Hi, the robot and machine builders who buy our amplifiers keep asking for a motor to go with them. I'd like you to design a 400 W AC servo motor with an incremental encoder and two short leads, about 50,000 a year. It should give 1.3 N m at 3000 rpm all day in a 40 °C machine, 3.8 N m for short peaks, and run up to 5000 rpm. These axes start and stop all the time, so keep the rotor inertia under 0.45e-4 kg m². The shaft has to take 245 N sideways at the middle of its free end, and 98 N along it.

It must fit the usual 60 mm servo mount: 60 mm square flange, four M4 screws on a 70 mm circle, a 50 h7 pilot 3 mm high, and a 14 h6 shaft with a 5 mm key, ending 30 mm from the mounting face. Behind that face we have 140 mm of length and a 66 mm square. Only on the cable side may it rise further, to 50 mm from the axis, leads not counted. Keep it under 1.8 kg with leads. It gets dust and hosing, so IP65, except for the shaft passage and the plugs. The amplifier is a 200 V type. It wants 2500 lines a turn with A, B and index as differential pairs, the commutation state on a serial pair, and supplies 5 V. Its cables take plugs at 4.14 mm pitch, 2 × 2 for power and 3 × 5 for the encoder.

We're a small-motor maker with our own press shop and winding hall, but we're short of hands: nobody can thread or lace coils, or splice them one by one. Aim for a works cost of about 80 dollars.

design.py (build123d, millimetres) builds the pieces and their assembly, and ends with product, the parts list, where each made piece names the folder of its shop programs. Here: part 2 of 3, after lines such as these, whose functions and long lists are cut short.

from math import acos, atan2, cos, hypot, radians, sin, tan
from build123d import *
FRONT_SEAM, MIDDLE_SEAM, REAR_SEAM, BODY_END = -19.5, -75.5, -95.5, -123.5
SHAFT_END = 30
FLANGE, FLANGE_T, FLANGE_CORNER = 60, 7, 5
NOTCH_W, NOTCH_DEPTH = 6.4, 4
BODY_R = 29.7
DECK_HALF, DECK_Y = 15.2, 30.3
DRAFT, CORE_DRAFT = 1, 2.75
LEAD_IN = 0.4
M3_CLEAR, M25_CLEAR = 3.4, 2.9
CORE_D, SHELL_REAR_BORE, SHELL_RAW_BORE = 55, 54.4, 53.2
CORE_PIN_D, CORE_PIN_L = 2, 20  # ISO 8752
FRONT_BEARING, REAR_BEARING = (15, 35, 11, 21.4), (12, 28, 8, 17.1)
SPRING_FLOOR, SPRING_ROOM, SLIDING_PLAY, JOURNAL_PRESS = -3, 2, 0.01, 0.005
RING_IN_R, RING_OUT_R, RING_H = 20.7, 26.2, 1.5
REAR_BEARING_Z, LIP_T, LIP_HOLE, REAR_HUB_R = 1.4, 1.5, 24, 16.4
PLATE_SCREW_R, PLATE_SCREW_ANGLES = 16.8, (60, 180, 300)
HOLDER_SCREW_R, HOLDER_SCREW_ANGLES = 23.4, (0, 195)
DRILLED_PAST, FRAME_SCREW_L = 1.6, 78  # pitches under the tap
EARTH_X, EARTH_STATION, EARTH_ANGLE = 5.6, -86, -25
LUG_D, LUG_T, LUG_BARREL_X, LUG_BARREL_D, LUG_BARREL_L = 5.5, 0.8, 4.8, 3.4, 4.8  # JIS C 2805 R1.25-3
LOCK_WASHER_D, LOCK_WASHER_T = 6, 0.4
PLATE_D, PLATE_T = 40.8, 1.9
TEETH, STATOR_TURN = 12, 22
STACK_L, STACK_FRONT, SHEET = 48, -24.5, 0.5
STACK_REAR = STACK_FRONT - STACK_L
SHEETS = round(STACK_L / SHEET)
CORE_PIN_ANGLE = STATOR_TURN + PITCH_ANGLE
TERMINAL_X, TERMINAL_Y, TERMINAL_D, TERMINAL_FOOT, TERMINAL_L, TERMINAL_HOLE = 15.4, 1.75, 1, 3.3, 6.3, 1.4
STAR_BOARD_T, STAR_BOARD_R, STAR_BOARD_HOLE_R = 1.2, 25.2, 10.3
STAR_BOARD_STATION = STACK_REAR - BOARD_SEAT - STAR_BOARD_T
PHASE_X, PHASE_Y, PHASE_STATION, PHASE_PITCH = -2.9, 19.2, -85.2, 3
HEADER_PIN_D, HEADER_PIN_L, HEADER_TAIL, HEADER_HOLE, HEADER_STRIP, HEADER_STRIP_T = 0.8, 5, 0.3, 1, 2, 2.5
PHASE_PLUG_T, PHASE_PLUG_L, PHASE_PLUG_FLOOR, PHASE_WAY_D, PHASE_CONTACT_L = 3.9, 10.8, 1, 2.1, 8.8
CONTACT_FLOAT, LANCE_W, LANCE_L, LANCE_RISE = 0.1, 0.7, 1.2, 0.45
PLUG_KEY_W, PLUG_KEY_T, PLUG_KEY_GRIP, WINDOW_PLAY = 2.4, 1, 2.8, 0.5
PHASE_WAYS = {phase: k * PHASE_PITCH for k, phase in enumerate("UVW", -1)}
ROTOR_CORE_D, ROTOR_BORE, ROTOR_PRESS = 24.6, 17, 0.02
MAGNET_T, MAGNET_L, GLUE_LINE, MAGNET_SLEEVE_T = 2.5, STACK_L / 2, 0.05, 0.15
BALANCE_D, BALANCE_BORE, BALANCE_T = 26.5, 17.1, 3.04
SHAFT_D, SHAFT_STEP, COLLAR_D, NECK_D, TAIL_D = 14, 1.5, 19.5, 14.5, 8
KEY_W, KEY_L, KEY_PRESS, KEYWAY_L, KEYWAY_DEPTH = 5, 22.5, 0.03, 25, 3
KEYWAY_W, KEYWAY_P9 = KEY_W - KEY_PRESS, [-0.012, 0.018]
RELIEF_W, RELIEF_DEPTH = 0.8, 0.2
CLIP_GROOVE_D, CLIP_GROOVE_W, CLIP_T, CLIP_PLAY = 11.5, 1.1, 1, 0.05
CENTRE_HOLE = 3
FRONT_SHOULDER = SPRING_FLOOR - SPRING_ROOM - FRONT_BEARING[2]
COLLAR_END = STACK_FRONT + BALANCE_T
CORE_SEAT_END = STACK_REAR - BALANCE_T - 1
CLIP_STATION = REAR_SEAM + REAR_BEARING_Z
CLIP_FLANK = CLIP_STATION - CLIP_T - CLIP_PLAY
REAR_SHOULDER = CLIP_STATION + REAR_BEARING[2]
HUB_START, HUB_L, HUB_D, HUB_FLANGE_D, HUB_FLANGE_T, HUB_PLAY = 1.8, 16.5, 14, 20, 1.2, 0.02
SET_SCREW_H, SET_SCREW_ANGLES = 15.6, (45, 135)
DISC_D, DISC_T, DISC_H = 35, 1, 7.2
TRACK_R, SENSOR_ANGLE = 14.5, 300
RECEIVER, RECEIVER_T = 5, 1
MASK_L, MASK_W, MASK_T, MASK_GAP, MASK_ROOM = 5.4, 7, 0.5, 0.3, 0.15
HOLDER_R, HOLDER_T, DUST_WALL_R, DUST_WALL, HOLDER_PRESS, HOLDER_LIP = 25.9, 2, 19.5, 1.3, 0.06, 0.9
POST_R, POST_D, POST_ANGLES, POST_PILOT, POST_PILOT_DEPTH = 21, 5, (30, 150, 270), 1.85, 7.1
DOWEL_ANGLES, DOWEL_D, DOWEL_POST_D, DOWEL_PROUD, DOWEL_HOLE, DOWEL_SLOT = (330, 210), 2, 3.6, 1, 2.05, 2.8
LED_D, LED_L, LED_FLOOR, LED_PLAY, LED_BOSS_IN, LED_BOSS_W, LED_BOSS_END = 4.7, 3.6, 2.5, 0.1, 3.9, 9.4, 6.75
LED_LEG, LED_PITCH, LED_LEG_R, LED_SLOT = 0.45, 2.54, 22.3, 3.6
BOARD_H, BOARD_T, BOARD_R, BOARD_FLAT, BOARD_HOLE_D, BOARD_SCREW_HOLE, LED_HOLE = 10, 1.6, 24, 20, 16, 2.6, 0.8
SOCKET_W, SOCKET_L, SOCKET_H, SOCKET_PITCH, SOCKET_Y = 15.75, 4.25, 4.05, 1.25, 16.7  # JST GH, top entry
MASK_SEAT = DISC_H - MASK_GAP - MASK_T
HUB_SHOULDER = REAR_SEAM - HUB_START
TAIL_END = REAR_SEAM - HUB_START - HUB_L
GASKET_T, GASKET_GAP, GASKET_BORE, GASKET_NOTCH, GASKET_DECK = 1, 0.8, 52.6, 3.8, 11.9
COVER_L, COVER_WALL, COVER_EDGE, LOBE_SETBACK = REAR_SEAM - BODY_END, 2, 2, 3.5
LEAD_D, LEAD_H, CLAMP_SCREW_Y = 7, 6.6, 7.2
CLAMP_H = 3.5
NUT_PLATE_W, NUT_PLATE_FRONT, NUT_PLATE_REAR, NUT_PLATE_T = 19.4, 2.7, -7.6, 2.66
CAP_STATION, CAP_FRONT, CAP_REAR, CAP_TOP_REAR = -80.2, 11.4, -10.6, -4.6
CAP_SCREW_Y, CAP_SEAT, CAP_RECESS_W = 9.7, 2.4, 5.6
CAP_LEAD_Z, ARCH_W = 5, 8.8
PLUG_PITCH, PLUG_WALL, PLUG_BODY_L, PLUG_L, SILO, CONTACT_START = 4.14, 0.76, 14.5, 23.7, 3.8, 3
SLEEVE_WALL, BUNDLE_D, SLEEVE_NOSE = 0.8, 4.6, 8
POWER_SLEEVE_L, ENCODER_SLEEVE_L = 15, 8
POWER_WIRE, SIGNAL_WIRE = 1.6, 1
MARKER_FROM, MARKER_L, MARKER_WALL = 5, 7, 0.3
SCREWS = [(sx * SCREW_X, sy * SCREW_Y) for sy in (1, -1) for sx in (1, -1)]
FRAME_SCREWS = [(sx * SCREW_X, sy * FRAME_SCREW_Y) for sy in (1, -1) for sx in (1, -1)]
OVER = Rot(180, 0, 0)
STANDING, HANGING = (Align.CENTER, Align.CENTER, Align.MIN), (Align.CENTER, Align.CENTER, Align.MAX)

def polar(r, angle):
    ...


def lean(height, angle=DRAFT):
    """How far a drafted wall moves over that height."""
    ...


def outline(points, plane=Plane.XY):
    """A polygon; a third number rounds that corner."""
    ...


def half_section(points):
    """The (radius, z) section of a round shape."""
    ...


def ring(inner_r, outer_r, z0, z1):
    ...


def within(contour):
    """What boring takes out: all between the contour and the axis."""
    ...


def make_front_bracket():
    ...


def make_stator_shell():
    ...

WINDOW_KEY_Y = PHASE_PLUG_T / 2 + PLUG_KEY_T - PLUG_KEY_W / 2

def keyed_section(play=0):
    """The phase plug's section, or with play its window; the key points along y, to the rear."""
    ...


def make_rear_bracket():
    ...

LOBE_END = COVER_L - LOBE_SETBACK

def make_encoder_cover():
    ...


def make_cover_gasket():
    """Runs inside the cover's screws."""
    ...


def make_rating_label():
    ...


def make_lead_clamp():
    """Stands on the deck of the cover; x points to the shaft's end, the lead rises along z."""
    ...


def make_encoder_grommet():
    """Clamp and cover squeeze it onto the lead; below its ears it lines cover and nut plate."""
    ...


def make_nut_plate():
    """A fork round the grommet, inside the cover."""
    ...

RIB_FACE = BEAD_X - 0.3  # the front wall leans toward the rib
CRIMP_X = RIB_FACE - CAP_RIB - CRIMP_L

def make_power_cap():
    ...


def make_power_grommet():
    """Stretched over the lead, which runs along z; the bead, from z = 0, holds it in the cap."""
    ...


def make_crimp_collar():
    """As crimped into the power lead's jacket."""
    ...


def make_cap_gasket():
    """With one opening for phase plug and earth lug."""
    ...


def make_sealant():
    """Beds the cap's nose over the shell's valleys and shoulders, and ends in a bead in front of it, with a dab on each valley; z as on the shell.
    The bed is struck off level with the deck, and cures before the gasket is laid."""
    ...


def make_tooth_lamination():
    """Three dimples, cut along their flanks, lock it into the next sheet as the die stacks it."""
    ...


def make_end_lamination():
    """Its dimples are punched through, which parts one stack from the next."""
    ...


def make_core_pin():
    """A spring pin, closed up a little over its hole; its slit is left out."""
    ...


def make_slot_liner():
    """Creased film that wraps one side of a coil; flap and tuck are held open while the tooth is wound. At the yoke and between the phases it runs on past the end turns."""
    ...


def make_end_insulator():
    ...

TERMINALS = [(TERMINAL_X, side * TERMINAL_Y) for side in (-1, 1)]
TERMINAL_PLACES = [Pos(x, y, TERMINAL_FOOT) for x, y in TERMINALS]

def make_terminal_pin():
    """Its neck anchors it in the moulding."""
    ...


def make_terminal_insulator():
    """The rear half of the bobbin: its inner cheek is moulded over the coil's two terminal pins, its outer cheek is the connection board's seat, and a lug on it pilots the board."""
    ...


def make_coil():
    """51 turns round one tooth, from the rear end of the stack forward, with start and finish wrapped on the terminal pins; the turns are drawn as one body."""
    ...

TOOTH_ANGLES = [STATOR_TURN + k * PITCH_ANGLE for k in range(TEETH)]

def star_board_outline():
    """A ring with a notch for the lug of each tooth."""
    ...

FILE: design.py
def make_connection_board():
    with BuildPart() as part:
        extrude(star_board_outline(), STAR_BOARD_T)
        with PolarLocations(0, TEETH, STATOR_TURN), Locations(*TERMINALS):
            Hole(TERMINAL_HOLE / 2)
        with Locations(*[(PHASE_X + x, PHASE_Y) for x in PHASE_WAYS.values()]):
            Hole(HEADER_HOLE / 2)
    return part.part


def make_phase_header():
    """The strip that holds the three pins; it lies under z = 0, on the rear of the connection board."""
    with BuildPart() as part:
        Box(len(PHASE_WAYS) * PHASE_PITCH, HEADER_STRIP, HEADER_STRIP_T, align=HANGING)
        with Locations(*[(x, 0) for x in PHASE_WAYS.values()]):
            Hole(HEADER_PIN_D / 2)
    return part.part


def make_header_pin():
    """Runs through board and strip, and turns up toward the window."""
    tail, bend = STAR_BOARD_T + HEADER_TAIL, PHASE_STATION - STAR_BOARD_STATION
    with BuildPart() as part:
        with BuildLine(Plane.YZ):
            FilletPolyline((0, tail), (0, bend), (HEADER_PIN_L, bend), radius=HEADER_PIN_D)
        with BuildSketch(Plane.XY.offset(tail)):
            Circle(HEADER_PIN_D / 2)
        sweep()
        chamfer(part.faces().sort_by(Axis.Y)[-1].edge(), 0.25)
    return part.part


def lance_grooves():
    """Open grooves in the plug's front wall, whose upper ends catch the contacts' lances."""
    with BuildPart() as grooves:
        with BuildSketch():
            with Locations(*[(x, 0.25 - PHASE_WAY_D / 2) for x in PHASE_WAYS.values()]):
                Rectangle(LANCE_W + 0.3, PHASE_PLUG_T / 2, align=(Align.CENTER, Align.MAX))
        extrude(amount=PHASE_PLUG_FLOOR + LANCE_L + 2 * CONTACT_FLOAT)
    return grooves.part


def make_phase_plug():
    """Goes down the window onto the header; a funnel leads each pin in. Its key lets it enter one way only, and stands up as a grip under the cap, which keeps the plug down."""
    way_r, entry_r = PHASE_WAY_D / 2, HEADER_PIN_D / 2 + 0.15
    with BuildPart() as way:
        revolve(within([(way_r + 0.1, 0), (entry_r, 0.65), (entry_r, PHASE_PLUG_FLOOR), (way_r - 0.05, PHASE_PLUG_FLOOR), (way_r + 0.06, PHASE_PLUG_L)]))
    with BuildPart() as part:
        extrude(Plane.XY.offset(PHASE_PLUG_L) * keyed_section(), PHASE_PLUG_L, dir=(0, 0, -1), taper=0.6)
        chamfer(part.faces().sort_by(Axis.Z)[0].edges(), 0.3)
        with BuildSketch(Plane.XY.offset(PHASE_PLUG_L)):
            with Locations((0, WINDOW_KEY_Y)):
                Circle(PLUG_KEY_W / 2 - 0.05)
                with Locations((0, way_r + 0.2 - WINDOW_KEY_Y)):
                    Rectangle(PHASE_PITCH, PHASE_PITCH, align=(Align.CENTER, Align.MAX), mode=Mode.SUBTRACT)
        extrude(amount=PLUG_KEY_GRIP, taper=DRAFT)
        with Locations(*[(x, 0) for x in PHASE_WAYS.values()]):
            add(way.part, mode=Mode.SUBTRACT)
        add(lance_grooves(), mode=Mode.SUBTRACT)
    return part.part


PHASE_CONTACTS = {phase: Pos(x, 0, PHASE_PLUG_FLOOR + CONTACT_FLOAT) for phase, x in PHASE_WAYS.items()}


def make_phase_contact():
    """A slit crimp socket with a lance, drawn a little into the pin that it grips; its thin walls are drawn full."""
    r, bore, depth = PHASE_WAY_D / 2 - 0.1, HEADER_PIN_D / 2 - 0.04, PHASE_CONTACT_L / 2
    with BuildPart() as part:
        revolve(half_section([(bore + 0.2, 0), (r, 0), (r, PHASE_CONTACT_L), (POWER_WIRE / 2, PHASE_CONTACT_L), (POWER_WIRE / 2, depth + 0.4), (0, depth + 0.4), (0, depth - 0.4),
                              (bore, depth - 0.4), (bore, 0.3)]))
        Box(2 * r + 1, 0.2, depth - 0.6, align=STANDING, mode=Mode.SUBTRACT)
        extrude(outline([(0.2 - r, 0.1), (-r - LANCE_RISE, LANCE_L), (0.2 - r, LANCE_L)], Plane.YZ), LANCE_W / 2, both=True)
    return part.part


# ---------------------------------------------------------------- rotor

def relief(d, shoulder, way):
    """The groove at a ground shoulder: diameter of the seat, and its two stations."""
    return d, shoulder, shoulder + way * RELIEF_W


CORE_SEAT_D = ROTOR_BORE + ROTOR_PRESS
FRONT_JOURNAL_D, REAR_JOURNAL_D = FRONT_BEARING[0] + JOURNAL_PRESS, REAR_BEARING[0] + JOURNAL_PRESS  # the middle of k5
SHAFT_FRONT_STEPS = [(SHAFT_D, SHAFT_END, SHAFT_STEP), (FRONT_JOURNAL_D, SHAFT_STEP, FRONT_SHOULDER), (COLLAR_D, FRONT_SHOULDER, COLLAR_END)]
SHAFT_REAR_STEPS = [(TAIL_D, TAIL_END, HUB_SHOULDER), (REAR_JOURNAL_D, HUB_SHOULDER, REAR_SHOULDER), (NECK_D, REAR_SHOULDER, CORE_SEAT_END), (CORE_SEAT_D, CORE_SEAT_END, COLLAR_END)]
SHAFT_RELIEFS = [relief(FRONT_BEARING[0], FRONT_SHOULDER, 1), relief(CORE_SEAT_D, COLLAR_END, -1), relief(REAR_BEARING[0], REAR_SHOULDER, -1), relief(TAIL_D, HUB_SHOULDER, -1)]
KEYWAY_MIDDLE = SHAFT_END - KEYWAY_L + KEY_W / 2


def stepped(steps):
    """(radius, z) along steps of (diameter, from, to), each begun with a chamfer."""
    points = []
    for d, start, end in steps:
        points += [(d / 2 - LEAD_IN, start), (d / 2, start + (LEAD_IN if end > start else -LEAD_IN)), (d / 2, end)]
    return points


def make_shaft():
    centre = CENTRE_HOLE / 2 / tan(radians(30))
    with BuildPart() as part:
        revolve(half_section([(0, SHAFT_END - centre), (CENTRE_HOLE / 2, SHAFT_END), *stepped(SHAFT_FRONT_STEPS), *stepped(SHAFT_REAR_STEPS)[::-1],
                              (CENTRE_HOLE / 2, TAIL_END), (0, TAIL_END + centre)]))
        for d, z0, z1 in SHAFT_RELIEFS:
            revolve(ring(d / 2 - RELIEF_DEPTH, d / 2 + 1, z0, z1), mode=Mode.SUBTRACT)
        revolve(ring(CLIP_GROOVE_D / 2, COLLAR_D, CLIP_FLANK, CLIP_FLANK + CLIP_GROOVE_W), mode=Mode.SUBTRACT)
        with BuildSketch(Plane.XZ.offset(SHAFT_D / 2 - KEYWAY_DEPTH)):
            SlotCenterPoint((0, SHAFT_END), (0, KEYWAY_MIDDLE), KEYWAY_W)
        extrude(amount=KEY_W, mode=Mode.SUBTRACT)
    return part.part


def make_key():
    with BuildPart() as part:
        with BuildSketch(Plane.XZ):
            Circle(KEY_W / 2)
            Rectangle(KEY_W, KEY_L - KEY_W / 2, align=(Align.CENTER, Align.MIN))
        extrude(amount=KEY_W)
        chamfer(part.faces().sort_by(Axis.Y)[0].edges(), 0.25)
    return part.part


def make_rotor_core():
    with BuildPart() as part:
        revolve(ring(ROTOR_BORE / 2, ROTOR_CORE_D / 2, 0, STACK_L))
        chamfer(part.edges().filter_by(GeomType.CIRCLE), LEAD_IN)
    return part.part


MAGNET_BORE_R = ROTOR_CORE_D / 2 + GLUE_LINE
MAGNET_R = MAGNET_BORE_R + MAGNET_T


def make_magnet():
    """Goes on at any angle: the finished rotor is magnetised with eight poles, the two rings 7.5 degrees apart against cogging."""
    with BuildPart() as part:
        revolve(ring(MAGNET_BORE_R, MAGNET_R, 0, MAGNET_L))
        chamfer(part.edges().filter_by(GeomType.CIRCLE), 0.3)
    return part.part


def make_magnet_sleeve():
    """Bonded over both rings to keep chips out of the air gap, of which it leaves 0.45."""
    with BuildPart() as part:
        revolve(ring(MAGNET_R + GLUE_LINE, MAGNET_R + GLUE_LINE + MAGNET_SLEEVE_T, 0, STACK_L))
    return part.part


def make_balance_ring():
    """The balancer mills a flat on its rim, 2.5 deep at most, which corrects up to 8 g mm a ring; G2.5 lets 1 g mm remain at each."""
    with BuildPart() as part:
        revolve(ring(BALANCE_BORE / 2, BALANCE_D / 2, 0, BALANCE_T))
    return part.part


BALL_SHARE = 0.3  # of outside less bore


def make_inner_ring(bearing):
    bore, outside, width, rim = bearing
    with BuildPart() as part:
        revolve(half_section([(bore / 2, 0, 0.3), (rim / 2, 0), (rim / 2, width), (bore / 2, width, 0.3)]))
        with Locations((0, 0, width / 2)):
            Torus((bore + outside) / 4, BALL_SHARE * (outside - bore) / 2 + 0.01, mode=Mode.SUBTRACT)
    return part.part


def make_outer_ring(bearing):
    """With both seals, which lie a little below the faces, and the balls as one ring."""
    bore, outside, width, rim = bearing
    r, seal, lip = outside / 2, outside / 2 - 2.2, rim / 2 + 0.05
    with BuildPart() as part:
        revolve(half_section([(lip, 0.4), (seal, 0.4), (seal, 0), (r, 0, 0.3), (r, width, 0.3), (seal, width), (seal, width - 0.4), (lip, width - 0.4)]))
        with Locations((0, 0, width / 2)):
            Torus((bore + outside) / 4, BALL_SHARE * (outside - bore) / 2)
    return part.part


WAVE_OUT_R, WAVE_IN_R, WAVE_T, WAVES, WAVE_PRELOAD = 17.3, 12.7, 0.5, 3, 0.3


def make_wave_washer():
    """Free it is 2.9 high; fitted it gives 135 N at 920 MPa, more than the rated thrust, so that the shaft stays on the rear bearing."""
    height = SPRING_ROOM + WAVE_PRELOAD - WAVE_T
    with BuildPart() as part:
        for start in (0, 180):
            rims = [Edge.make_spline([Vector(*polar(r, a), height * (1 - cos(radians(WAVES * a))) / 2) for a in range(start, start + 181, 10)]) for r in (WAVE_IN_R, WAVE_OUT_R)]
            extrude(Face.make_surface_from_curves(*rims), WAVE_T, dir=(0, 0, 1))
    return part.part


def make_circlip():
    with BuildPart() as part:
        with BuildSketch():
            with Locations((0, -0.3)):
                Circle(CLIP_GROOVE_D / 2 + 1.5)
            with Locations((1.9, 7.3), (-1.9, 7.3)):
                Circle(1.6)
                Circle(0.85, mode=Mode.SUBTRACT)
            Circle(CLIP_GROOVE_D / 2, mode=Mode.SUBTRACT)
            Rectangle(1, 10, align=(Align.CENTER, Align.MIN), mode=Mode.SUBTRACT)
        extrude(amount=CLIP_T)
    return part.part


def make_bearing_plate():
    with BuildPart() as part:
        with BuildSketch():
            Circle(PLATE_D / 2)
            Circle(LIP_HOLE / 2, mode=Mode.SUBTRACT)
            with Locations(*[polar(PLATE_SCREW_R, a) for a in PLATE_SCREW_ANGLES]):
                Circle(M25_CLEAR / 2, mode=Mode.SUBTRACT)
        extrude(amount=PLATE_T)
    return part.part


# ---------------------------------------------------------------- encoder

DISC_SEAT = DISC_H - HUB_START
HUB_CONTOUR = [(HUB_D / 2 - LEAD_IN, HUB_L), (HUB_D / 2, HUB_L - LEAD_IN), (HUB_D / 2, DISC_SEAT), (HUB_FLANGE_D / 2, DISC_SEAT), (HUB_FLANGE_D / 2, DISC_SEAT - HUB_FLANGE_T),
               (HUB_D / 2, DISC_SEAT - HUB_FLANGE_T), (HUB_D / 2, LEAD_IN), (HUB_D / 2 - LEAD_IN, 0)]
HUB_BORE = TAIL_D + HUB_PLAY


def radial(r, angle, z):
    """A place at that radius, with its z pointing outward."""
    return Location(Plane(origin=(*polar(r, angle), z), x_dir=(0, 0, 1), z_dir=(*polar(1, angle), 0)))


def make_disc_hub():
    """Butts on the shaft's shoulder, which sets the disc's gap to the mask."""
    with BuildPart() as part:
        revolve(half_section([*HUB_CONTOUR, (HUB_BORE / 2 + LEAD_IN, 0), (HUB_BORE / 2, LEAD_IN), (HUB_BORE / 2, HUB_L)]))
        with Locations(*[radial(HUB_D / 2, a, SET_SCREW_H - HUB_START) for a in SET_SCREW_ANGLES]):
            Hole(3 / 2, depth=HUB_D / 2 - 2)
    return part.part


def make_code_disc():
    """Bonded on the hub's flange; the play in its bore lets it be centred on its tracks."""
    with BuildPart() as part:
        revolve(ring(HUB_D / 2 + 0.15, DISC_D / 2, 0, DISC_T))
    return part.part


HOLDER_HOLES = [polar(HOLDER_SCREW_R, 180 - a) for a in HOLDER_SCREW_ANGLES]
DOWELS = [polar(POST_R, a) for a in DOWEL_ANGLES]
LIP_R, SENSOR_SPOT = RING_IN_R + HOLDER_PRESS / 2, Location((*polar(TRACK_R, SENSOR_ANGLE), 0), SENSOR_ANGLE)


def make_sensor_holder():
    """Its lip is pressed into the rear bracket's ring, which is bored with the bearing seat. The mask lies over the LED, against two walls of its pocket; two dowels place the board."""
    wall_out, top = DUST_WALL_R + DUST_WALL, BOARD_H - RING_H
    led, floor, boss = Plane(SENSOR_SPOT), LED_FLOOR - RING_H, LED_BOSS_END - RING_H
    r, tip = DOWEL_D / 2, top + BOARD_T + DOWEL_PROUD
    with BuildPart() as dowel:
        revolve(half_section([(0, 0), (DOWEL_POST_D / 2 + lean(top), 0), (DOWEL_POST_D / 2, top - 0.3), (r, top - 0.3), (r, tip - 0.7), (r - LEAD_IN, tip), (0, tip)]))
    with BuildPart() as part:
        revolve(half_section([(DUST_WALL_R + 0.05, -HOLDER_LIP), (LIP_R - 0.3, -HOLDER_LIP), (LIP_R, 0.3 - HOLDER_LIP), (LIP_R, 0), (HOLDER_R, 0), (HOLDER_R - lean(HOLDER_T), HOLDER_T),
                              (wall_out, HOLDER_T), (wall_out - 0.1, top - 1), (DUST_WALL_R + 0.15, top - 1), (DUST_WALL_R, 0)]))
        with Locations(*[polar(POST_R, a) for a in POST_ANGLES]):
            Cone(POST_D / 2 + lean(top), POST_D / 2, top, align=STANDING)
        with Locations(*DOWELS):
            add(dowel.part)
        with BuildSketch(led):
            with Locations((-LED_BOSS_IN, 0)):
                RectangleRounded(LED_BOSS_IN + wall_out - TRACK_R - 0.8, LED_BOSS_W, 1, align=(Align.MIN, Align.CENTER))
        extrude(amount=boss, taper=DRAFT)
        with BuildSketch(led.offset(floor)):
            Circle((LED_D + LED_PLAY) / 2)
            Rectangle(HOLDER_R, LED_SLOT, align=(Align.MIN, Align.CENTER))
        extrude(amount=top, taper=-0.6, mode=Mode.SUBTRACT)
        with BuildSketch(led.offset(MASK_SEAT - RING_H)):
            with Locations((MASK_ROOM / 2, MASK_ROOM / 2)):
                Rectangle(MASK_L + MASK_ROOM, MASK_W + MASK_ROOM)
        extrude(amount=MASK_T, mode=Mode.SUBTRACT)
        with Locations(*[(*polar(POST_R, a), top) for a in POST_ANGLES]):
            Cone(POST_PILOT / 2 - 0.06, POST_PILOT / 2, POST_PILOT_DEPTH, align=HANGING, mode=Mode.SUBTRACT)
        with Locations(*HOLDER_HOLES):
            Cone(M25_CLEAR / 2 - 0.1, M25_CLEAR / 2 - 0.05, HOLDER_T, align=STANDING, mode=Mode.SUBTRACT)
    return part.part


def make_led():
    """A lensed can whose legs run out along x and up into the board."""
    reach, rise = LED_LEG_R - TRACK_R, BOARD_H + BOARD_T + 0.8 - LED_FLOOR
    with BuildPart() as part:
        revolve(half_section([(0, 0), (LED_D / 2, 0), (LED_D / 2, LED_L, 1), (0, LED_L)]))
        for side in (1, -1):
            extrude(outline([(0, 0.2), (reach + LED_LEG / 2, 0.2, 0.9), (reach + LED_LEG / 2, rise), (reach - LED_LEG / 2, rise), (reach - LED_LEG / 2, 0.2 + LED_LEG, 0.45), (0, 0.2 + LED_LEG)],
                            Plane.XZ.offset(side * LED_PITCH / 2)), LED_LEG / 2, both=True)
    return part.part


def make_receiver():
    """Its cells are 0.3 wider than the mask's windows, so that the board's dowels place it well enough."""
    with BuildPart() as part:
        Box(RECEIVER, RECEIVER, RECEIVER_T, align=HANGING)
    return part.part


def make_mask():
    """Diced true to its pattern; its chrome faces the disc's."""
    with BuildPart() as part:
        Box(MASK_L, MASK_W, MASK_T, align=STANDING)
    return part.part


LED_HOLES = [(Location((0, 0, 0), SENSOR_ANGLE) * Pos(LED_LEG_R, side * LED_PITCH / 2)).position for side in (1, -1)]


def make_encoder_board():
    with BuildPart() as part:
        with BuildSketch():
            Circle(BOARD_R)
            split(bisect_by=Plane.XZ.offset(-BOARD_FLAT))
        extrude(amount=BOARD_T)
        Hole(BOARD_HOLE_D / 2)
        with Locations(*[polar(POST_R, a) for a in POST_ANGLES]):
            Hole(BOARD_SCREW_HOLE / 2)
        with Locations(*LED_HOLES):
            Hole(LED_HOLE / 2)
        with BuildSketch():
            with Locations(DOWELS[0]):
                Circle(DOWEL_HOLE / 2)
            with Locations(DOWELS[1]):
                SlotOverall(DOWEL_SLOT, DOWEL_HOLE)
        extrude(amount=BOARD_T, mode=Mode.SUBTRACT)
    return part.part


BOARD_PLUG_W, BOARD_PLUG_T, BOARD_PLUG_L, MATED_H, BOARD_PLUG_GRIP = 13.75, 2.6, 5.7, 7.3, 0.04


def board_plug_section(width=BOARD_PLUG_W):
    """The plug's section, with the rib that keys it."""
    with BuildSketch(Plane.XY.offset(MATED_H)) as section:
        Rectangle(width, BOARD_PLUG_T)
        with Locations((0, BOARD_PLUG_T / 2)):
            Rectangle(4, 0.8)
    return section.sketch


def make_board_socket():
    """Stands on the board, mouth upward."""
    with BuildPart() as part:
        Box(SOCKET_W, SOCKET_L, SOCKET_H, align=STANDING)
        extrude(board_plug_section(BOARD_PLUG_W - BOARD_PLUG_GRIP), BOARD_PLUG_L, dir=(0, 0, -1), mode=Mode.SUBTRACT)
    return part.part


def make_board_plug():
    with BuildPart() as part:
        extrude(board_plug_section(), BOARD_PLUG_L, dir=(0, 0, -1))
    return part.part


# ---------------------------------------------------------------- leads and screws

LUG_BARREL = Pos(LUG_BARREL_X, 0, LUG_T)


def make_earth_lug():
    """Its barrel is bent upright."""
    with BuildPart() as part:
        with BuildSketch():
            Circle(LUG_D / 2)
            Rectangle(LUG_BARREL_X - POWER_WIRE / 2 + 0.5, 3, align=(Align.MIN, Align.CENTER))
            Circle(3.2 / 2, mode=Mode.SUBTRACT)
        extrude(amount=LUG_T)
        with BuildSketch(Plane(LUG_BARREL)):
            Circle(LUG_BARREL_D / 2)
            Circle(POWER_WIRE / 2, mode=Mode.SUBTRACT)
        extrude(amount=LUG_BARREL_L)
    return part.part


def plug_ways(columns, rows):
    return [((i - (columns - 1) / 2) * PLUG_PITCH, (j - (rows - 1) / 2) * PLUG_PITCH) for j in range(rows) for i in range(columns)]


def make_plug(columns, rows):
    """The wires enter at z = 0; the latch is on the +y side."""
    wide, deep = columns * PLUG_PITCH + 2 * PLUG_WALL, rows * PLUG_PITCH + 2 * PLUG_WALL
    side = deep / 2
    with BuildPart() as part:
        Box(wide, deep, PLUG_BODY_L, align=STANDING)
        Box(wide, deep + 1.8, 1, align=STANDING)
        with BuildSketch(Plane.XY.offset(PLUG_BODY_L)):
            with Locations(*plug_ways(columns, rows)):
                RectangleRounded(SILO, SILO, 0.5)
        extrude(amount=PLUG_L - PLUG_BODY_L)
        extrude(outline([(side, 12.2), (side + 1.6, 12.2), (side + 1.6, 6), (side + 3.8, 6), (side + 3.8, 7.2), (side + 3.1, 7.6), (side + 3.8, 20, 0.8), (side + 2.6, 21.4),
                         (side + 0.8, 19.2), (side + 0.8, 18.2), (side + 2, 18.2), (side + 1.8, 14), (side, 14)], Plane.YZ), 2.2, both=True)
        with Locations(*plug_ways(columns, rows)):
            Box(3.4, 3.4, 11, align=STANDING, mode=Mode.SUBTRACT)
            Hole(2.8 / 2)
    return part.part


def make_contact():
    with BuildPart() as part:
        revolve(half_section([(0, 0), (1.1, 0), (1.1, 8), (1.4, 8), (1.4, 11), (0.7, 11.7), (0.7, 19, 0.5), (0, 19)]))
    return part.part


def make_sleeve(length):
    """Shrunk over the jacket's end at z = 0 and onto the wires beyond it."""
    jacket, bundle = LEAD_D / 2, BUNDLE_D / 2
    with BuildPart() as part:
        revolve(half_section([(jacket, -length), (jacket + SLEEVE_WALL, -length), (jacket + SLEEVE_WALL, 0.3, 1), (bundle + SLEEVE_WALL, 2.3, 1), (bundle + SLEEVE_WALL, SLEEVE_NOSE),
                              (bundle, SLEEVE_NOSE), (bundle, 2), (jacket, 0)]))
    return part.part


def make_earth_marker():
    with BuildPart() as part:
        revolve(ring(POWER_WIRE / 2, POWER_WIRE / 2 + MARKER_WALL, 0, MARKER_L))
    return part.part


def make_cap_screw(d, length):
    """ISO 4762."""
    head = 1.5 * d + 1
    with BuildPart() as part:
        revolve(half_section([(0, -length), (0.38 * d, -length), (d / 2, 0.12 * d - length), (d / 2, 0), (head / 2, 0), (head / 2, d, 0.3), (0, d)]))
        with BuildSketch(Plane.XY.offset(d)):
            RegularPolygon((d - 0.5) / 2, 6, major_radius=False)
        extrude(amount=-0.55 * d, mode=Mode.SUBTRACT)
    return part.part


PAN_HEADS = {2.2: (4.2, 1.8), 2.5: (5, 2.1), 3: (5.6, 2.4)}


def make_pan_screw(d, length, tip=0.12):
    """ISO 7045, or with a longer tip the tapping screw."""
    head, high = PAN_HEADS[d]
    with BuildPart() as part:
        revolve(half_section([(0, -length), (max(0.5 - tip, 0.1) * d, -length), (d / 2, tip * d - length), (d / 2, 0), (head / 2, 0), (head / 2, high, 0.55 * high), (0, high)]))
        with BuildSketch(Plane.XY.offset(high)):
            Rectangle(d, 0.25 * d)
            Rectangle(0.25 * d, d)
        extrude(amount=-0.55 * high, mode=Mode.SUBTRACT)
    return part.part


def make_earth_screw(length):
    """With its captive toothed washer."""
    with BuildPart() as part:
        with Locations((0, 0, LOCK_WASHER_T)):
            add(make_pan_screw(3, length))
        Cylinder(LOCK_WASHER_D / 2, LOCK_WASHER_T, align=STANDING)
    return part.part


def make_set_screw(d, length):
    """ISO 4026."""
    with BuildPart() as part:
        revolve(half_section([(0, -length), (0.38 * d, -length), (d / 2, 0.12 * d - length), (d / 2, 0), (0, 0)]))
        with BuildSketch():
            RegularPolygon(d / 4, 6, major_radius=False)
        extrude(amount=-0.4 * d, mode=Mode.SUBTRACT)
    return part.part


# ---------------------------------------------------------------- places

MOTOR = Location((0, 0, FLANGE / 2)) * Location(Plane.YZ)


def at(station, angle=0):
    return MOTOR * Location((0, 0, station), angle)


ENCODER = at(REAR_SEAM) * Rot(0, 180, 0)
SENSOR = ENCODER * SENSOR_SPOT
SOCKET = ENCODER * Pos(0, SOCKET_Y, BOARD_H + BOARD_T)
DECK_Z = FLANGE / 2 + BODY_R
CAP = Pos(CAP_STATION, 0, DECK_Z + GASKET_GAP)
CLAMP = Location((REAR_SEAM - LEAD_H, 0, FLANGE / 2 + DECK_Y - lean(LEAD_H - GASKET_GAP)), (0, -DRAFT, 0))
EARTH = Location((EARTH_STATION, EARTH_X, DECK_Z), EARTH_ANGLE)
PHASE_PLUG = Location((PHASE_STATION, PHASE_X, FLANGE / 2 + PHASE_Y + HEADER_STRIP / 2), 90)

def aimed(origin, way, side):
    """A place with its z along way and its y toward side."""
    return Location(Plane(origin=origin, x_dir=Vector(side).cross(Vector(way)), z_dir=way))


POWER_LATCH, ENCODER_LATCH = (0.39, 0.88, 0.26), (0.13, 0.85, -0.52)
POWER_PLUG = aimed((89, 57, 41), (0.69, -0.1, -0.71), POWER_LATCH)
ENCODER_PLUG = aimed((31, 15.4, 24), (-0.12, -0.5, -0.86), ENCODER_LATCH)
POWER_SLEEVE = aimed((72.5, 58.5, 67), (0.55, 0.05, -0.83), POWER_LATCH)
ENCODER_SLEEVE = aimed((33.5, 26, 42.5), (-0.11, -0.5, -0.86), ENCODER_LATCH)
POWER_COURSE = [(-53, 2, 76), (-42.5, 5.5, 90), (-23, 17.5, 115), (-2, 31, 126.5), (23, 42.5, 121.5), (47.5, 53, 102.5)]
ENCODER_COURSE = [(-95, 2, 76.5), (-80, 9, 94), (-59, 22.5, 113.5), (-36.5, 36, 125), (-13, 45.5, 124.5), (11, 50, 113), (28, 47.5, 92), (35, 37, 67)]
POWER_JACKET_END, ENCODER_JACKET_END, ROOF_RUN, CORE_OFF, CORE_BEND = CRIMP_X - 0.8, 28, 23.7, 0.85, 3 * POWER_WIRE
EARTH_LOOP = [((0.8, -1.9, 5.7), (-0.62, -0.78, 0)), ((-4.2, 0.2, 8.1), (0.25, 0.94, 0.23))]  # in the cap
POWER_PINS = {"U": (0, "red"), "V": (2, "white"), "W": (1, "black"), "earth": (3, "#7a9a22")}
SIGNAL_PINS = {"A": (1, "red"), "/A": (2, "#e87a8c"), "B": (3, "green"), "/B": (4, "blue"), "Z": (5, "yellow"), "/Z": (6, "orange"),
               "RX": (11, "#5aa7d8"), "/RX": (12, "#4a2a6a"), "5V": (13, "white"), "0V": (14, "black"), "shield": (15, "black")}
POWER_WAYS = plug_ways(2, 2)
SIGNAL_WAYS = sorted(plug_ways(5, 3))


def spot(place, point, way=(0, 0, 1)):
    """A point of a cable and its direction there, given in a place's coordinates."""
    here = (place * Pos(*point)).position
    ahead = (place * Pos(Vector(*point) + Vector(*way).normalized())).position
    return ["stator", [round(v, 2) for v in here], [round(v, 3) for v in ahead - here]]


def course(before, points, after):
    """Points between two spots, each with the direction of a smooth curve through its neighbours."""
    line = [Vector(*p) for p in (before[1], *points, after[1])]
    ways = [(b - a).normalized() * (c - b).length + (c - b).normalized() * (b - a).length for a, b, c in zip(line, line[1:], line[2:])]
    return [before, *[spot(Location(), p, tuple(w)) for p, w in zip(points, ways)], after]


POWER_ROOT, ENCODER_ROOT, BACK, POWER_GATHER = CAP_FRONT - 2, 1, (0, 0, -1), 0.42
POWER_JACKET = course(spot(CAP, (POWER_ROOT, 0, CAP_LEAD_Z), (1, 0, 0)), POWER_COURSE, spot(POWER_SLEEVE, (0, 0, -POWER_SLEEVE_L)))
ENCODER_JACKET = course(spot(CLAMP, (0, 0, ENCODER_ROOT)), ENCODER_COURSE, spot(ENCODER_SLEEVE, (0, 0, -ENCODER_SLEEVE_L)))


def cable(d, colour, *through):
    return {"d": d, "finish": f"{colour} plastic", "through": list(through)}


def core(plug, sleeve, jacket, way, gather):
    """A wire's spots from its contact in the plug, through the sleeve and along the jacket toward the motor."""
    u, v = way[0] * gather, way[1] * gather
    return [spot(plug, (*way, CONTACT_START), BACK), spot(plug, (*way, 1), BACK), spot(sleeve, (u, v, SLEEVE_NOSE - 1), BACK), spot(sleeve, (u, v, 0), BACK),
            *[spot(aimed(point, along, (0, 1, 0)), (u, v, 0), BACK) for _, point, along in jacket[:0:-1]]]


def power_core(name):
    return core(POWER_PLUG, POWER_SLEEVE, POWER_JACKET, POWER_WAYS[POWER_PINS[name][0]], POWER_GATHER)


def out_of_jacket(side, level):
    """A core's spots in the cap, as far as the jacket goes."""
    return [spot(CAP, (x, side * CORE_OFF, CAP_LEAD_Z + level * CORE_OFF), (-1, 0, 0)) for x in (POWER_ROOT, POWER_JACKET_END)]


def phase_wire(name, side, level):
    """Takes the short way over the deck and down into its contact."""
    entry, contact = out_of_jacket(side, level), PHASE_PLUG * PHASE_CONTACTS[name] * Pos(0, 0, PHASE_CONTACT_L)
    above = Vector(contact.position.X, contact.position.Y, entry[-1][1][2])
    way = (above - Vector(*entry[-1][1]) + Vector(POWER_WIRE, 0, 0)).normalized()
    return cable(POWER_WIRE, POWER_PINS[name][1], *power_core(name), *entry, spot(Location(), above - way * CORE_BEND, way),
                 spot(Pos(above), (0, 0, -CORE_BEND), BACK), spot(contact, (0, 0, 1 - PHASE_CONTACT_L / 2), BACK))


EARTH_CORE = power_core("earth")
MARKER_START, MARKER_END = Vector(*EARTH_CORE[2][1]), Vector(*EARTH_CORE[1][1])
MARKER = aimed(MARKER_START, MARKER_END - MARKER_START, POWER_LATCH) * Pos(0, 0, MARKER_FROM)


def earth_wire():
    """Runs through its marker. In the cap it loops over the phases with 10 of slack to their 1.5, so that it is the last to be strained."""
    return cable(POWER_WIRE, POWER_PINS["earth"][1], *EARTH_CORE[:2], *[spot(MARKER, (0, 0, z), BACK) for z in (MARKER_L, 0)], *EARTH_CORE[2:], *out_of_jacket(-1, 1),
                 *[spot(CAP, *here) for here in EARTH_LOOP], *[spot(EARTH * LUG_BARREL, (0, 0, z), BACK) for z in (LUG_BARREL_L, 1)])


def signal_wire(k, name):
    """The shield's wire ends on the braid under the sleeve; the others loop under the roof, so that the cover draws off, and end in the board's plug."""
    pin, colour = SIGNAL_PINS[name]
    outside = core(ENCODER_PLUG, ENCODER_SLEEVE, ENCODER_JACKET, SIGNAL_WAYS[pin - 1], 0.18)
    if name == "shield":
        return cable(SIGNAL_WIRE, colour, *outside[:4])
    x, plug_h, bend = (4.5 - k) * SOCKET_PITCH, BOARD_H + BOARD_T + MATED_H, (ROOF_RUN - SOCKET_Y) / 2
    return cable(SIGNAL_WIRE, colour, *outside, spot(CLAMP, (0, -x * 0.4, ENCODER_ROOT), BACK), spot(ENCODER, (x * 0.4, ROOF_RUN + bend, LEAD_H), (0, -1, 0)),
                 spot(ENCODER, (x * 0.4, ROOF_RUN, LEAD_H + bend)), spot(ENCODER, (x, ROOF_RUN, plug_h + 1)), spot(ENCODER, (x, SOCKET_Y + bend, plug_h + 1 + bend), (0, -1, 0)),
                 spot(ENCODER, (x, SOCKET_Y, plug_h + 1), BACK), spot(ENCODER, (x, SOCKET_Y, plug_h), BACK))


def copies(name, count, first=1):
    return [f"{name}-{n}" for n in range(first, first + count)]


def put(names, way, travel):
    return {"put": names if isinstance(names, list) else [names], "from": list(way), "travel": travel}


if __name__ == "__main__":
    lamination, end_lamination, liner, coil = make_tooth_lamination(), make_end_lamination(), make_slot_liner(), make_coil()
    end_insulator, terminal_insulator, terminal_pin = make_end_insulator(), make_terminal_insulator(), make_terminal_pin()
    header_pin, phase_contact = make_header_pin(), make_phase_contact()
    magnet, balance_ring, contact, set_screw = make_magnet(), make_balance_ring(), make_contact(), make_set_screw(3, 3)
    frame_screw, cover_screw, board_screw = make_cap_screw(3, FRAME_SCREW_L), make_pan_screw(3, 30), make_pan_screw(2.2, 8, 0.8)
    small_screw, clamp_screw = make_pan_screw(2.5, 6), make_pan_screw(2.5, 8)
    stack_middle = STACK_FRONT - STACK_L / 2

    assembly = Compound(children=[
        MOTOR * make_front_bracket(),  # Front bracket-1
        at(MIDDLE_SEAM) * make_stator_shell(),  # Stator shell-1
        at(REAR_SEAM) * make_rear_bracket(),  # Rear bracket-1
        *[at(-NOTCH_DEPTH) * Pos(x, y) * frame_screw for x, y in FRAME_SCREWS],  # Frame screw
        *[at(STACK_REAR + n * SHEET, a) * lamination for a in TOOTH_ANGLES for n in range(SHEETS - 1)],  # Stator lamination
        *[at(STACK_FRONT - SHEET, a) * end_lamination for a in TOOTH_ANGLES],  # End lamination
        at(STACK_FRONT - CORE_PIN_L, CORE_PIN_ANGLE) * Pos(CORE_D / 2, 0) * make_core_pin(),  # Core pin-1
        *[at(stack_middle, a) * side * liner for a in TOOTH_ANGLES for side in (Pos(), OVER)],  # Slot liner
        *[at(STACK_FRONT, a) * end_insulator for a in TOOTH_ANGLES],  # End insulator
        *[at(STACK_REAR, a) * OVER * terminal_insulator for a in TOOTH_ANGLES],  # Terminal insulator
        *[at(STACK_REAR, a) * OVER * place * terminal_pin for a in TOOTH_ANGLES for place in TERMINAL_PLACES],  # Terminal pin
        *[at(STACK_REAR, a) * coil for a in TOOTH_ANGLES],  # Stator coil
        at(STAR_BOARD_STATION) * make_connection_board(),  # Connection board-1
        at(STAR_BOARD_STATION) * Pos(PHASE_X, PHASE_Y) * make_phase_header(),  # Phase header-1
        *[at(STAR_BOARD_STATION) * Pos(PHASE_X + x, PHASE_Y) * header_pin for x in PHASE_WAYS.values()],  # Header pin
        MOTOR * make_shaft(),  # Shaft-1
        at(KEYWAY_MIDDLE) * Pos(0, KEYWAY_DEPTH - SHAFT_D / 2) * make_key(),  # Key-1
        at(STACK_REAR) * make_rotor_core(),  # Rotor core-1
        *[at(STACK_REAR + row * MAGNET_L) * magnet for row in (0, 1)],  # Rotor magnet
        at(STACK_REAR) * make_magnet_sleeve(),  # Magnet sleeve-1
        *[at(station) * balance_ring for station in (STACK_FRONT, STACK_REAR - BALANCE_T)],  # Balance ring
        at(FRONT_SHOULDER) * make_inner_ring(FRONT_BEARING),  # Front bearing inner ring-1
        at(FRONT_SHOULDER) * make_outer_ring(FRONT_BEARING),  # Front bearing outer ring-1
        at(SPRING_FLOOR - SPRING_ROOM - WAVE_PRELOAD / 2) * make_wave_washer(),  # Wave washer-1
        at(CLIP_STATION) * make_inner_ring(REAR_BEARING),  # Rear bearing inner ring-1
        at(CLIP_STATION) * make_outer_ring(REAR_BEARING),  # Rear bearing outer ring-1
        at(CLIP_STATION - CLIP_T) * make_circlip(),  # Circlip-1
        at(CLIP_STATION - PLATE_T) * make_bearing_plate(),  # Bearing plate-1
        *[at(CLIP_STATION - PLATE_T) * Pos(*polar(PLATE_SCREW_R, a)) * OVER * small_screw for a in PLATE_SCREW_ANGLES],  # Small screw
        ENCODER * Pos(0, 0, RING_H) * make_sensor_holder(),  # Sensor holder-1
        *[ENCODER * Pos(x, y, RING_H + HOLDER_T) * small_screw for x, y in HOLDER_HOLES],  # Small screw
        SENSOR * Pos(0, 0, LED_FLOOR) * make_led(),  # Encoder LED-1
        SENSOR * Pos(0, 0, MASK_SEAT) * make_mask(),  # Encoder mask-1
        ENCODER * Pos(0, 0, HUB_START) * make_disc_hub(),  # Disc hub-1
        *[ENCODER * radial(TAIL_D / 2 + 3, a, SET_SCREW_H) * set_screw for a in SET_SCREW_ANGLES],  # Set screw
        ENCODER * Pos(0, 0, DISC_H) * make_code_disc(),  # Code disc-1
        ENCODER * Pos(0, 0, BOARD_H) * make_encoder_board(),  # Encoder board-1
        SENSOR * Pos(0, 0, BOARD_H) * make_receiver(),  # Photo receiver-1
        *[ENCODER * Pos(*polar(POST_R, a), BOARD_H + BOARD_T) * board_screw for a in POST_ANGLES],  # Board screw
        SOCKET * make_board_socket(),  # Board socket-1
        SOCKET * make_board_plug(),  # Board plug-1
        ENCODER * make_cover_gasket(),  # Cover gasket-1
        ENCODER * make_encoder_cover(),  # Encoder cover-1
        *[ENCODER * Pos(x, y, LOBE_END) * cover_screw for x, y in SCREWS],  # Cover screw
        ENCODER * make_rating_label(),  # Rating label-1
        CLAMP * make_lead_clamp(),  # Lead clamp-1
        CLAMP * make_encoder_grommet(),  # Encoder grommet-1
        CLAMP * Pos(0, 0, -COVER_WALL - NUT_PLATE_T) * make_nut_plate(),  # Nut plate-1
        *[CLAMP * Pos(0, side * CLAMP_SCREW_Y, CLAMP_H) * clamp_screw for side in (1, -1)],  # Clamp screw
        EARTH * make_earth_lug(),  # Earth lug-1
        EARTH * Pos(0, 0, LUG_T) * make_earth_screw(5),  # Earth screw-1
        Pos(CAP_STATION, 0, DECK_Z) * make_cap_gasket(),  # Cap gasket-1
        PHASE_PLUG * make_phase_plug(),  # Phase plug-1
        *[PHASE_PLUG * place * phase_contact for place in PHASE_CONTACTS.values()],  # Phase contact
        CAP * Location(Plane.YZ.offset(RIB_FACE)) * make_power_grommet(),  # Power grommet-1
        CAP * Location(Plane.YZ.offset(CRIMP_X)) * Pos(0, CAP_LEAD_Z) * make_crimp_collar(),  # Crimp collar-1
        CAP * make_power_cap(),  # Power cap-1
        *[CAP * Pos(0, side * CAP_SCREW_Y, CAP_SEAT) * small_screw for side in (1, -1)],  # Small screw
        at(MIDDLE_SEAM) * make_sealant(),  # Sealant-1
        POWER_SLEEVE * make_sleeve(POWER_SLEEVE_L),  # Power lead sleeve-1
        ENCODER_SLEEVE * make_sleeve(ENCODER_SLEEVE_L),  # Encoder lead sleeve-1
        MARKER * make_earth_marker(),  # Earth marker-1
        POWER_PLUG * make_plug(2, 2),  # Power plug-1
        ENCODER_PLUG * make_plug(5, 3),  # Encoder plug-1
        *[POWER_PLUG * Pos(x, y, CONTACT_START) * contact for x, y in POWER_WAYS],  # Plug contact
        *[ENCODER_PLUG * Pos(*SIGNAL_WAYS[pin - 1], CONTACT_START) * contact for pin, _ in SIGNAL_PINS.values()],  # Plug contact
    ])

    IVORY_PAINT, IVORY_PLASTIC = "#e4dcc3 paint", "#ddd2b4 plastic"
    FRONT, REAR, UP, DOWN = (1, 0, 0), (-1, 0, 0), (0, 0, 1), (0, 0, -1)
    stacks = [[*copies("Stator lamination", SHEETS - 1, 1 + k * (SHEETS - 1)), f"End lamination-{k + 1}"] for k in range(TEETH)]
    terminals = [copies("Terminal pin", 2, 1 + 2 * k) for k in range(TEETH)]
    header_pins, phase_contacts = copies("Header pin", len(PHASE_WAYS)), copies("Phase contact", len(PHASE_WAYS))
    magnets, contacts = copies("Rotor magnet", 2), copies("Plug contact", len(POWER_PINS) + len(SIGNAL_PINS))
    power_contacts, signal_contacts = contacts[:len(POWER_PINS)], contacts[len(POWER_PINS):]

    def outward(place, way=(0, 0, 1)):
        return spot(place, (0, 0, 0), way)[2]

    def tooth(k):
        """A stack is locked together in the die and counted off to length, then insulated and wound while it stands alone."""
        return {"group": f"tooth {k + 1}", "steps": [
            *[put(sheet, FRONT, 2) for sheet in stacks[k]],
            put(f"Terminal insulator-{k + 1}", REAR, 10), put(terminals[k], REAR, 10), put(f"End insulator-{k + 1}", FRONT, 10),
            put(f"Slot liner-{2 * k + 1}", outward(at(0, TOOTH_ANGLES[k]), (0, 1, 0)), 12), put(f"Slot liner-{2 * k + 2}", outward(at(0, TOOTH_ANGLES[k]), (0, -1, 0)), 12),
            {"put": [f"Stator coil-{k + 1}"], "in_place": "wound"}]}

    product = {
        "name": "AC servo motor, 400 W, 60 mm flange",
        "yearly": 50000,
        "part_of": "robot or machine axis",
        # All machine screws but the earth screw are set with medium thread lock
        "pieces": {
            "Front bracket": {"folder": "front_bracket", "material": "aluminium A380", "finish": IVORY_PAINT},
            "Stator shell": {"folder": "stator_shell", "material": "aluminium 6063-T6", "finish": IVORY_PAINT},
            "Rear bracket": {"folder": "rear_bracket", "material": "aluminium A380", "finish": IVORY_PAINT},
            "Stator lamination": {"folder": "stator_lamination", "material": "electrical steel M400-50A", "finish": "steel"},
            "End lamination": {"folder": "end_lamination", "material": "electrical steel M400-50A", "finish": "steel"},
            "Slot liner": {"folder": "slot_liner", "material": "PET", "finish": "white plastic"},
            "End insulator": {"folder": "end_insulator", "material": "PBT-GF30 V0", "finish": "black plastic"},
            "Terminal insulator": {"folder": "terminal_insulator", "material": "PBT-GF30 V0", "finish": "black plastic"},
            "Phase plug": {"folder": "phase_plug", "material": "PBT-GF30 V0", "finish": "black plastic"},
            "Connection board": {"folder": "connection_board", "material": "FR4", "finish": "green plastic"},
            "Shaft": {"folder": "shaft", "material": "steel C45", "finish": "steel"},
            "Rotor core": {"folder": "rotor_core", "material": "free-cutting steel 11SMnPb30", "finish": "steel"},
            "Balance ring": {"folder": "balance_ring", "material": "brass C260", "finish": "brass"},
            "Bearing plate": {"folder": "bearing_plate", "material": "steel DC01", "finish": "zinc steel"},
            "Sensor holder": {"folder": "sensor_holder", "material": "PBT-GF30", "finish": "black plastic"},
            "Disc hub": {"folder": "disc_hub", "material": "brass C360", "finish": "brass"},
            "Encoder board": {"folder": "encoder_board", "material": "FR4", "finish": "green plastic"},
            "Encoder cover": {"folder": "encoder_cover", "material": "PBT-GF30 V0", "finish": IVORY_PLASTIC},
            "Lead clamp": {"folder": "lead_clamp", "material": "PBT-GF30 V0", "finish": IVORY_PLASTIC},
            "Nut plate": {"folder": "nut_plate", "material": "steel DC01", "finish": "zinc steel"},
            "Power cap": {"folder": "power_cap", "material": "PBT-GF30 V0", "finish": IVORY_PLASTIC},
            "Cover gasket": {"folder": "cover_gasket", "material": "rubber NBR", "finish": "black rubber"},
            "Cap gasket": {"folder": "cap_gasket", "material": "rubber NBR", "finish": "black rubber"},
            "Encoder grommet": {"folder": "encoder_grommet", "material": "rubber NBR", "finish": "black rubber"},
            "Power grommet": {"folder": "power_grommet", "material": "rubber NBR", "finish": "black rubber"},
            "Stator coil": {"bought": "enamelled copper wire 0.53, class F, 51 turns, 0.5 ohm, varnished", "material": "copper", "finish": "copper", "grams": 13.5},
            "Terminal pin": {"bought": "bobbin terminal pin 1 x 6.3, tinned brass", "material": "brass C260", "finish": "tin"},
            "Phase header": {"bought": "right-angle pin header, 3 ways at 3 pitch, 0.8 pins, 250 V 5 A", "material": "PA6", "finish": "black plastic"},
            "Header pin": {"bought": "right-angle pin header, 3 ways at 3 pitch, 0.8 pins, 250 V 5 A", "material": "brass C260", "finish": "tin"},
            "Phase contact": {"bought": "crimp socket for a 0.8 pin and 0.75 mm2, tinned bronze, 5 A", "material": "phosphor bronze", "finish": "tin", "grams": 0.1, "flexible": True},
            "Core pin": {"bought": "spring pin ISO 8752 2 x 20", "material": "spring steel", "finish": "blackened steel"},
            "Rotor magnet": {"bought": "NdFeB radial ring magnet N42SH, 29.7 x 24.7 x 24, epoxy coated", "material": "neodymium", "finish": "dark grey paint", "grams": 38},
            "Magnet sleeve": {"bought": "filament-wound glass fibre rotor sleeve 30.1 x 0.15, 48 long", "material": "glass fibre", "finish": "#c9b878 plastic", "grams": 1.3},
            "Front bearing inner ring": {"bought": "BEARING 6202", "finish": "steel"},
            "Front bearing outer ring": {"bought": "BEARING 6202", "finish": "steel"},
            "Rear bearing inner ring": {"bought": "BEARING 6001", "finish": "steel"},
            "Rear bearing outer ring": {"bought": "BEARING 6001", "finish": "steel"},
            "Wave washer": {"bought": "wave spring washer for a 35 mm bearing, 34.6 x 25.4 x 0.5, free height 2.9, 135 N at 2", "material": "spring steel", "finish": "blackened steel", "flexible": True},
            "Circlip": {"bought": "circlip DIN 471 12 x 1", "material": "spring steel", "finish": "blackened steel", "flexible": True},
            "Key": {"bought": "parallel key DIN 6885 5 x 5 x 22.5, one end round", "material": "steel C45", "finish": "steel"},
            "Code disc": {"bought": "chrome on glass encoder disc 35 x 1, 2500 lines, index and 8-pole commutation tracks", "material": "glass", "finish": "clear", "grams": 2},
            "Encoder mask": {"bought": "chrome on glass encoder reticle for 2500 lines", "material": "glass", "finish": "clear", "grams": 0.05},
            "Photo receiver": {"bought": "six-channel encoder photo sensor, optical QFN32 5 x 5, 5 V 10 mA", "material": "epoxy", "finish": "black plastic", "grams": 0.07},
            "Encoder LED": {"bought": "collimated infrared LED, 4.7 can, legs formed sideways, 1.5 V 20 mA", "material": "steel", "finish": "brass", "grams": 0.4},
            "Board socket": {"bought": "JST GH header BM10B-GHS-TBT, top entry, 10 ways, 1 A", "material": "PA6", "finish": "white plastic", "grams": 0.4},
            "Board plug": {"bought": "JST GH plug GHR-10V-S with crimp contacts, keyed, 1 A", "material": "PA6", "finish": "white plastic", "grams": 0.3},
            "Earth lug": {"bought": "crimp ring terminal R1.25-3, tinned copper", "material": "copper", "finish": "tin"},
            "Crimp collar": {"bought": "hexagon crimp collar for a 7 mm cable, 9 across flats, 2.5 long", "material": "brass C260", "finish": "tin"},
            "Earth marker": {"bought": "cable marker sleeve 1.6, 7 long", "material": "PVC", "finish": "yellow plastic"},
            "Power plug": {"bought": "Mini-Universal MATE-N-LOK plug housing 172167-1, 4 ways, 600 V 9 A", "material": "PA6", "finish": "#e6dfcc plastic"},
            "Encoder plug": {"bought": "Mini-Universal MATE-N-LOK plug housing 172171-1, 15 ways, for 5 V supply and signals", "material": "PA6", "finish": "#e6dfcc plastic"},
            "Plug contact": {"bought": "Mini-Universal MATE-N-LOK crimp pin, tinned brass, 9 A", "material": "brass C260", "finish": "tin", "grams": 0.2},
            "Power lead sleeve": {"bought": "heat-shrink sleeve 9.5, 23 long", "material": "HDPE", "finish": "black rubber"},
            "Encoder lead sleeve": {"bought": "heat-shrink sleeve 9.5, 16 long", "material": "HDPE", "finish": "black rubber"},
            "Sealant": {"bought": "RTV silicone sealant", "material": "silicone", "finish": "clear"},
            "Rating label": {"bought": "self-adhesive polyester label 32 x 20.5", "material": "PET", "finish": "#b9bcc0 plastic"},
            "Frame screw": {"bought": f"motor tie bolt M3 x {FRAME_SCREW_L} with socket head, class 12.9", "material": "alloy steel 42CrMo4", "finish": "blackened steel",
                            "threads": [{"male": True, "d": 3, "pitch": 0.5, "from": [0, 0, 18 - FRAME_SCREW_L], "to": [0, 0, -FRAME_SCREW_L]}]},
            "Cover screw": {"bought": "ISO7045 M3x30", "finish": "blackened steel"},
            "Clamp screw": {"bought": "ISO7045 M2.5x8", "finish": "blackened steel"},
            "Small screw": {"bought": "ISO7045 M2.5x6", "finish": "blackened steel"},
            "Earth screw": {"bought": "pan head SEMS M3 x 5 with captive toothed lock washer", "material": "cold-heading steel C10C", "finish": "zinc steel",
                            "threads": [{"male": True, "d": 3, "pitch": 0.5, "from": [0, 0, 0], "to": [0, 0, LOCK_WASHER_T - 5]}]},
            "Board screw": {"bought": "TAPPING 2.2x8", "finish": "zinc steel"},
            "Set screw": {"bought": "ISO4026 M3x3", "finish": "blackened steel"},
        },
        "bodies": {
            "stator": ["Front bracket-1", "Stator shell-1", "Rear bracket-1"],
            "rotor": ["Shaft-1", "Key-1", "Rotor core-1", *magnets, "Magnet sleeve-1", *copies("Balance ring", 2), "Front bearing inner ring-1", "Rear bearing inner ring-1",
                      "Circlip-1", "Disc hub-1", *copies("Set screw", 2), "Code disc-1"],
        },
        "joins": [
            *[[a, b, "glue"] for stack in stacks for a, b in zip(stack, stack[1:])],  # the dimples hold a stack until the impregnating varnish has bonded it
            *[[stacks[k - 1][SHEETS // 2], stacks[k][SHEETS // 2], "weld"] for k in range(TEETH)],  # each laser seam runs the stack's length in the rim's notch
            *[[stack[0], "Stator shell-1", "glue"] for stack in stacks],  # shrunk onto all sheets, over retaining compound
            ["Core pin-1", "Stator shell-1", "press"],  # half in the shell and half in the core, it carries the torque at any temperature
            *[[f"{name}-{k + 1}", stacks[k][end], "glue"] for k in range(TEETH) for name, end in (("Terminal insulator", 0), ("End insulator", -1))],  # impregnating varnish
            *[[f"Slot liner-{n + 1}", f"Stator coil-{n // 2 + 1}", "glue"] for n in range(2 * TEETH)],
            *[[f"Stator coil-{k + 1}", f"{name}-{k + 1}", "tie"] for k in range(TEETH) for name in ("Terminal insulator", "End insulator")],
            *[[pin, other, join] for k in range(TEETH) for pin in terminals[k]
              for other, join in ((f"Terminal insulator-{k + 1}", "overmould"), (f"Stator coil-{k + 1}", "solder"), ("Connection board-1", "solder"))],
            *[[pin, "Connection board-1", "solder"] for pin in header_pins],
            *[[name, other, join] for name, pin in zip(phase_contacts, header_pins) for other, join in (("Phase plug-1", "snap"), (pin, "clamp"))],
            *[[name, "Shaft-1", "press"] for name in ("Rotor core-1", "Front bearing inner ring-1", "Rear bearing inner ring-1")],
            ["Key-1", "Shaft-1", "press"],  # tight on its two flanks only
            # the magnets take an elastic adhesive, cured at 120 C before they are magnetised, so that the warm core doesn't burst them
            *[[name, "Rotor core-1", "glue"] for name in (*magnets, *copies("Balance ring", 2))],
            *[["Magnet sleeve-1", name, "glue"] for name in magnets],
            ["Circlip-1", "Shaft-1", "snap"],
            ["Code disc-1", "Disc hub-1", "glue"],
            ["Sensor holder-1", "Rear bracket-1", "press"],
            *[[name, "Sensor holder-1", "glue"] for name in ("Encoder LED-1", "Encoder mask-1")],
            *[[name, "Encoder board-1", "solder"] for name in ("Encoder LED-1", "Photo receiver-1", "Board socket-1")],
            ["Rating label-1", "Encoder cover-1", "glue"],
            ["Sealant-1", "Stator shell-1", "glue"],  # a film of it also seals the shell's two joints and the frame screws' heads, and isn't drawn
            ["Board plug-1", "Board socket-1", "press"],
            *[[name, "Power plug-1", "press"] for name in power_contacts],
            *[[name, "Encoder plug-1", "press"] for name in signal_contacts],
        ],
        "joints": [{"name": "shaft", "type": "hinge", "on": "stator", "moves": "rotor", "at": [0, 0, FLANGE / 2], "axis": [1, 0, 0]}],
        # 0.5 N m/A and 2 ohm a phase: 1.3 N m at 2.6 A, and 3.8 N m at 8.2 A as the teeth saturate; 5000 rpm at most
        "drives": [{"joint": "shaft", "by": ["Stator coil-1", "Rotor core-1"], "rated": 1.3, "peak": 3.8, "speed": 30000, "brake": False}],
        "tools": [{"on": "Shaft-1", "at": [SHAFT_END / 2, 0, FLANGE / 2], "payload_kg": 25}],
        # Motor rail: three phases from the amplifier, 106 V, 2.6 A rated and 8.2 A peak, by the power plug (9 A a contact) and four cores
        #   of 0.75 mm2; U, V and W end in the phase plug (5 A lasting, which bears the seconds of a peak) on the header of the connection board,
        #   which joins four coils a phase in star; earth ends on its lug.
        # Encoder rail: 5 V, 0.15 A from the amplifier, by the encoder plug and a shielded lead to the board's socket; the board feeds LED and
        #   receiver, and returns A, B, Z and the commutation state RX as RS-422 pairs. The shield is earthed at the amplifier only.
        # There is no brake, fan or stop button: the machine's stop cuts the amplifier's supply.
        "cables": [
            cable(LEAD_D, "#1c1c1e", spot(CAP, (POWER_JACKET_END, 0, CAP_LEAD_Z), FRONT), *POWER_JACKET, spot(POWER_SLEEVE, (0, 0, 0))),
            cable(LEAD_D, "#1c1c1e", spot(ENCODER, (0, ENCODER_JACKET_END, LEAD_H), (0, 1, 0)), *ENCODER_JACKET, spot(ENCODER_SLEEVE, (0, 0, 0))),
            phase_wire("U", -1, -1), phase_wire("V", 1, -1), phase_wire("W", 1, 1), earth_wire(),
            *[signal_wire(k, name) for k, name in enumerate(SIGNAL_PINS)],
        ],
        # Not listed: the stator is varnished and baked once its board is on, with the header's pins capped; the rotor is magnetised and balanced; each lead
        # is made up on the bench with its grommet, and the power lead with collar, phase plug and lug
        "order": [
            put("Rear bracket-1", REAR, 30),
            put(["Rear bearing outer ring-1", "Rear bearing inner ring-1"], REAR, 20),
            put("Bearing plate-1", REAR, 10),
            put(copies("Small screw", 3), REAR, 15),
            {"group": "wound stator", "steps": [
                *[step for k in range(TEETH) for step in (tooth(k), put(f"@tooth {k + 1}", FRONT, 70))],
                put("Stator shell-1", REAR, 75),
                put("Core pin-1", FRONT, 30),
                {"group": "star board", "steps": [put("Connection board-1", REAR, 5), put(["Phase header-1", *header_pins], REAR, 8)]},
                put("@star board", REAR, 10)]},
            put("@wound stator", FRONT, 20),
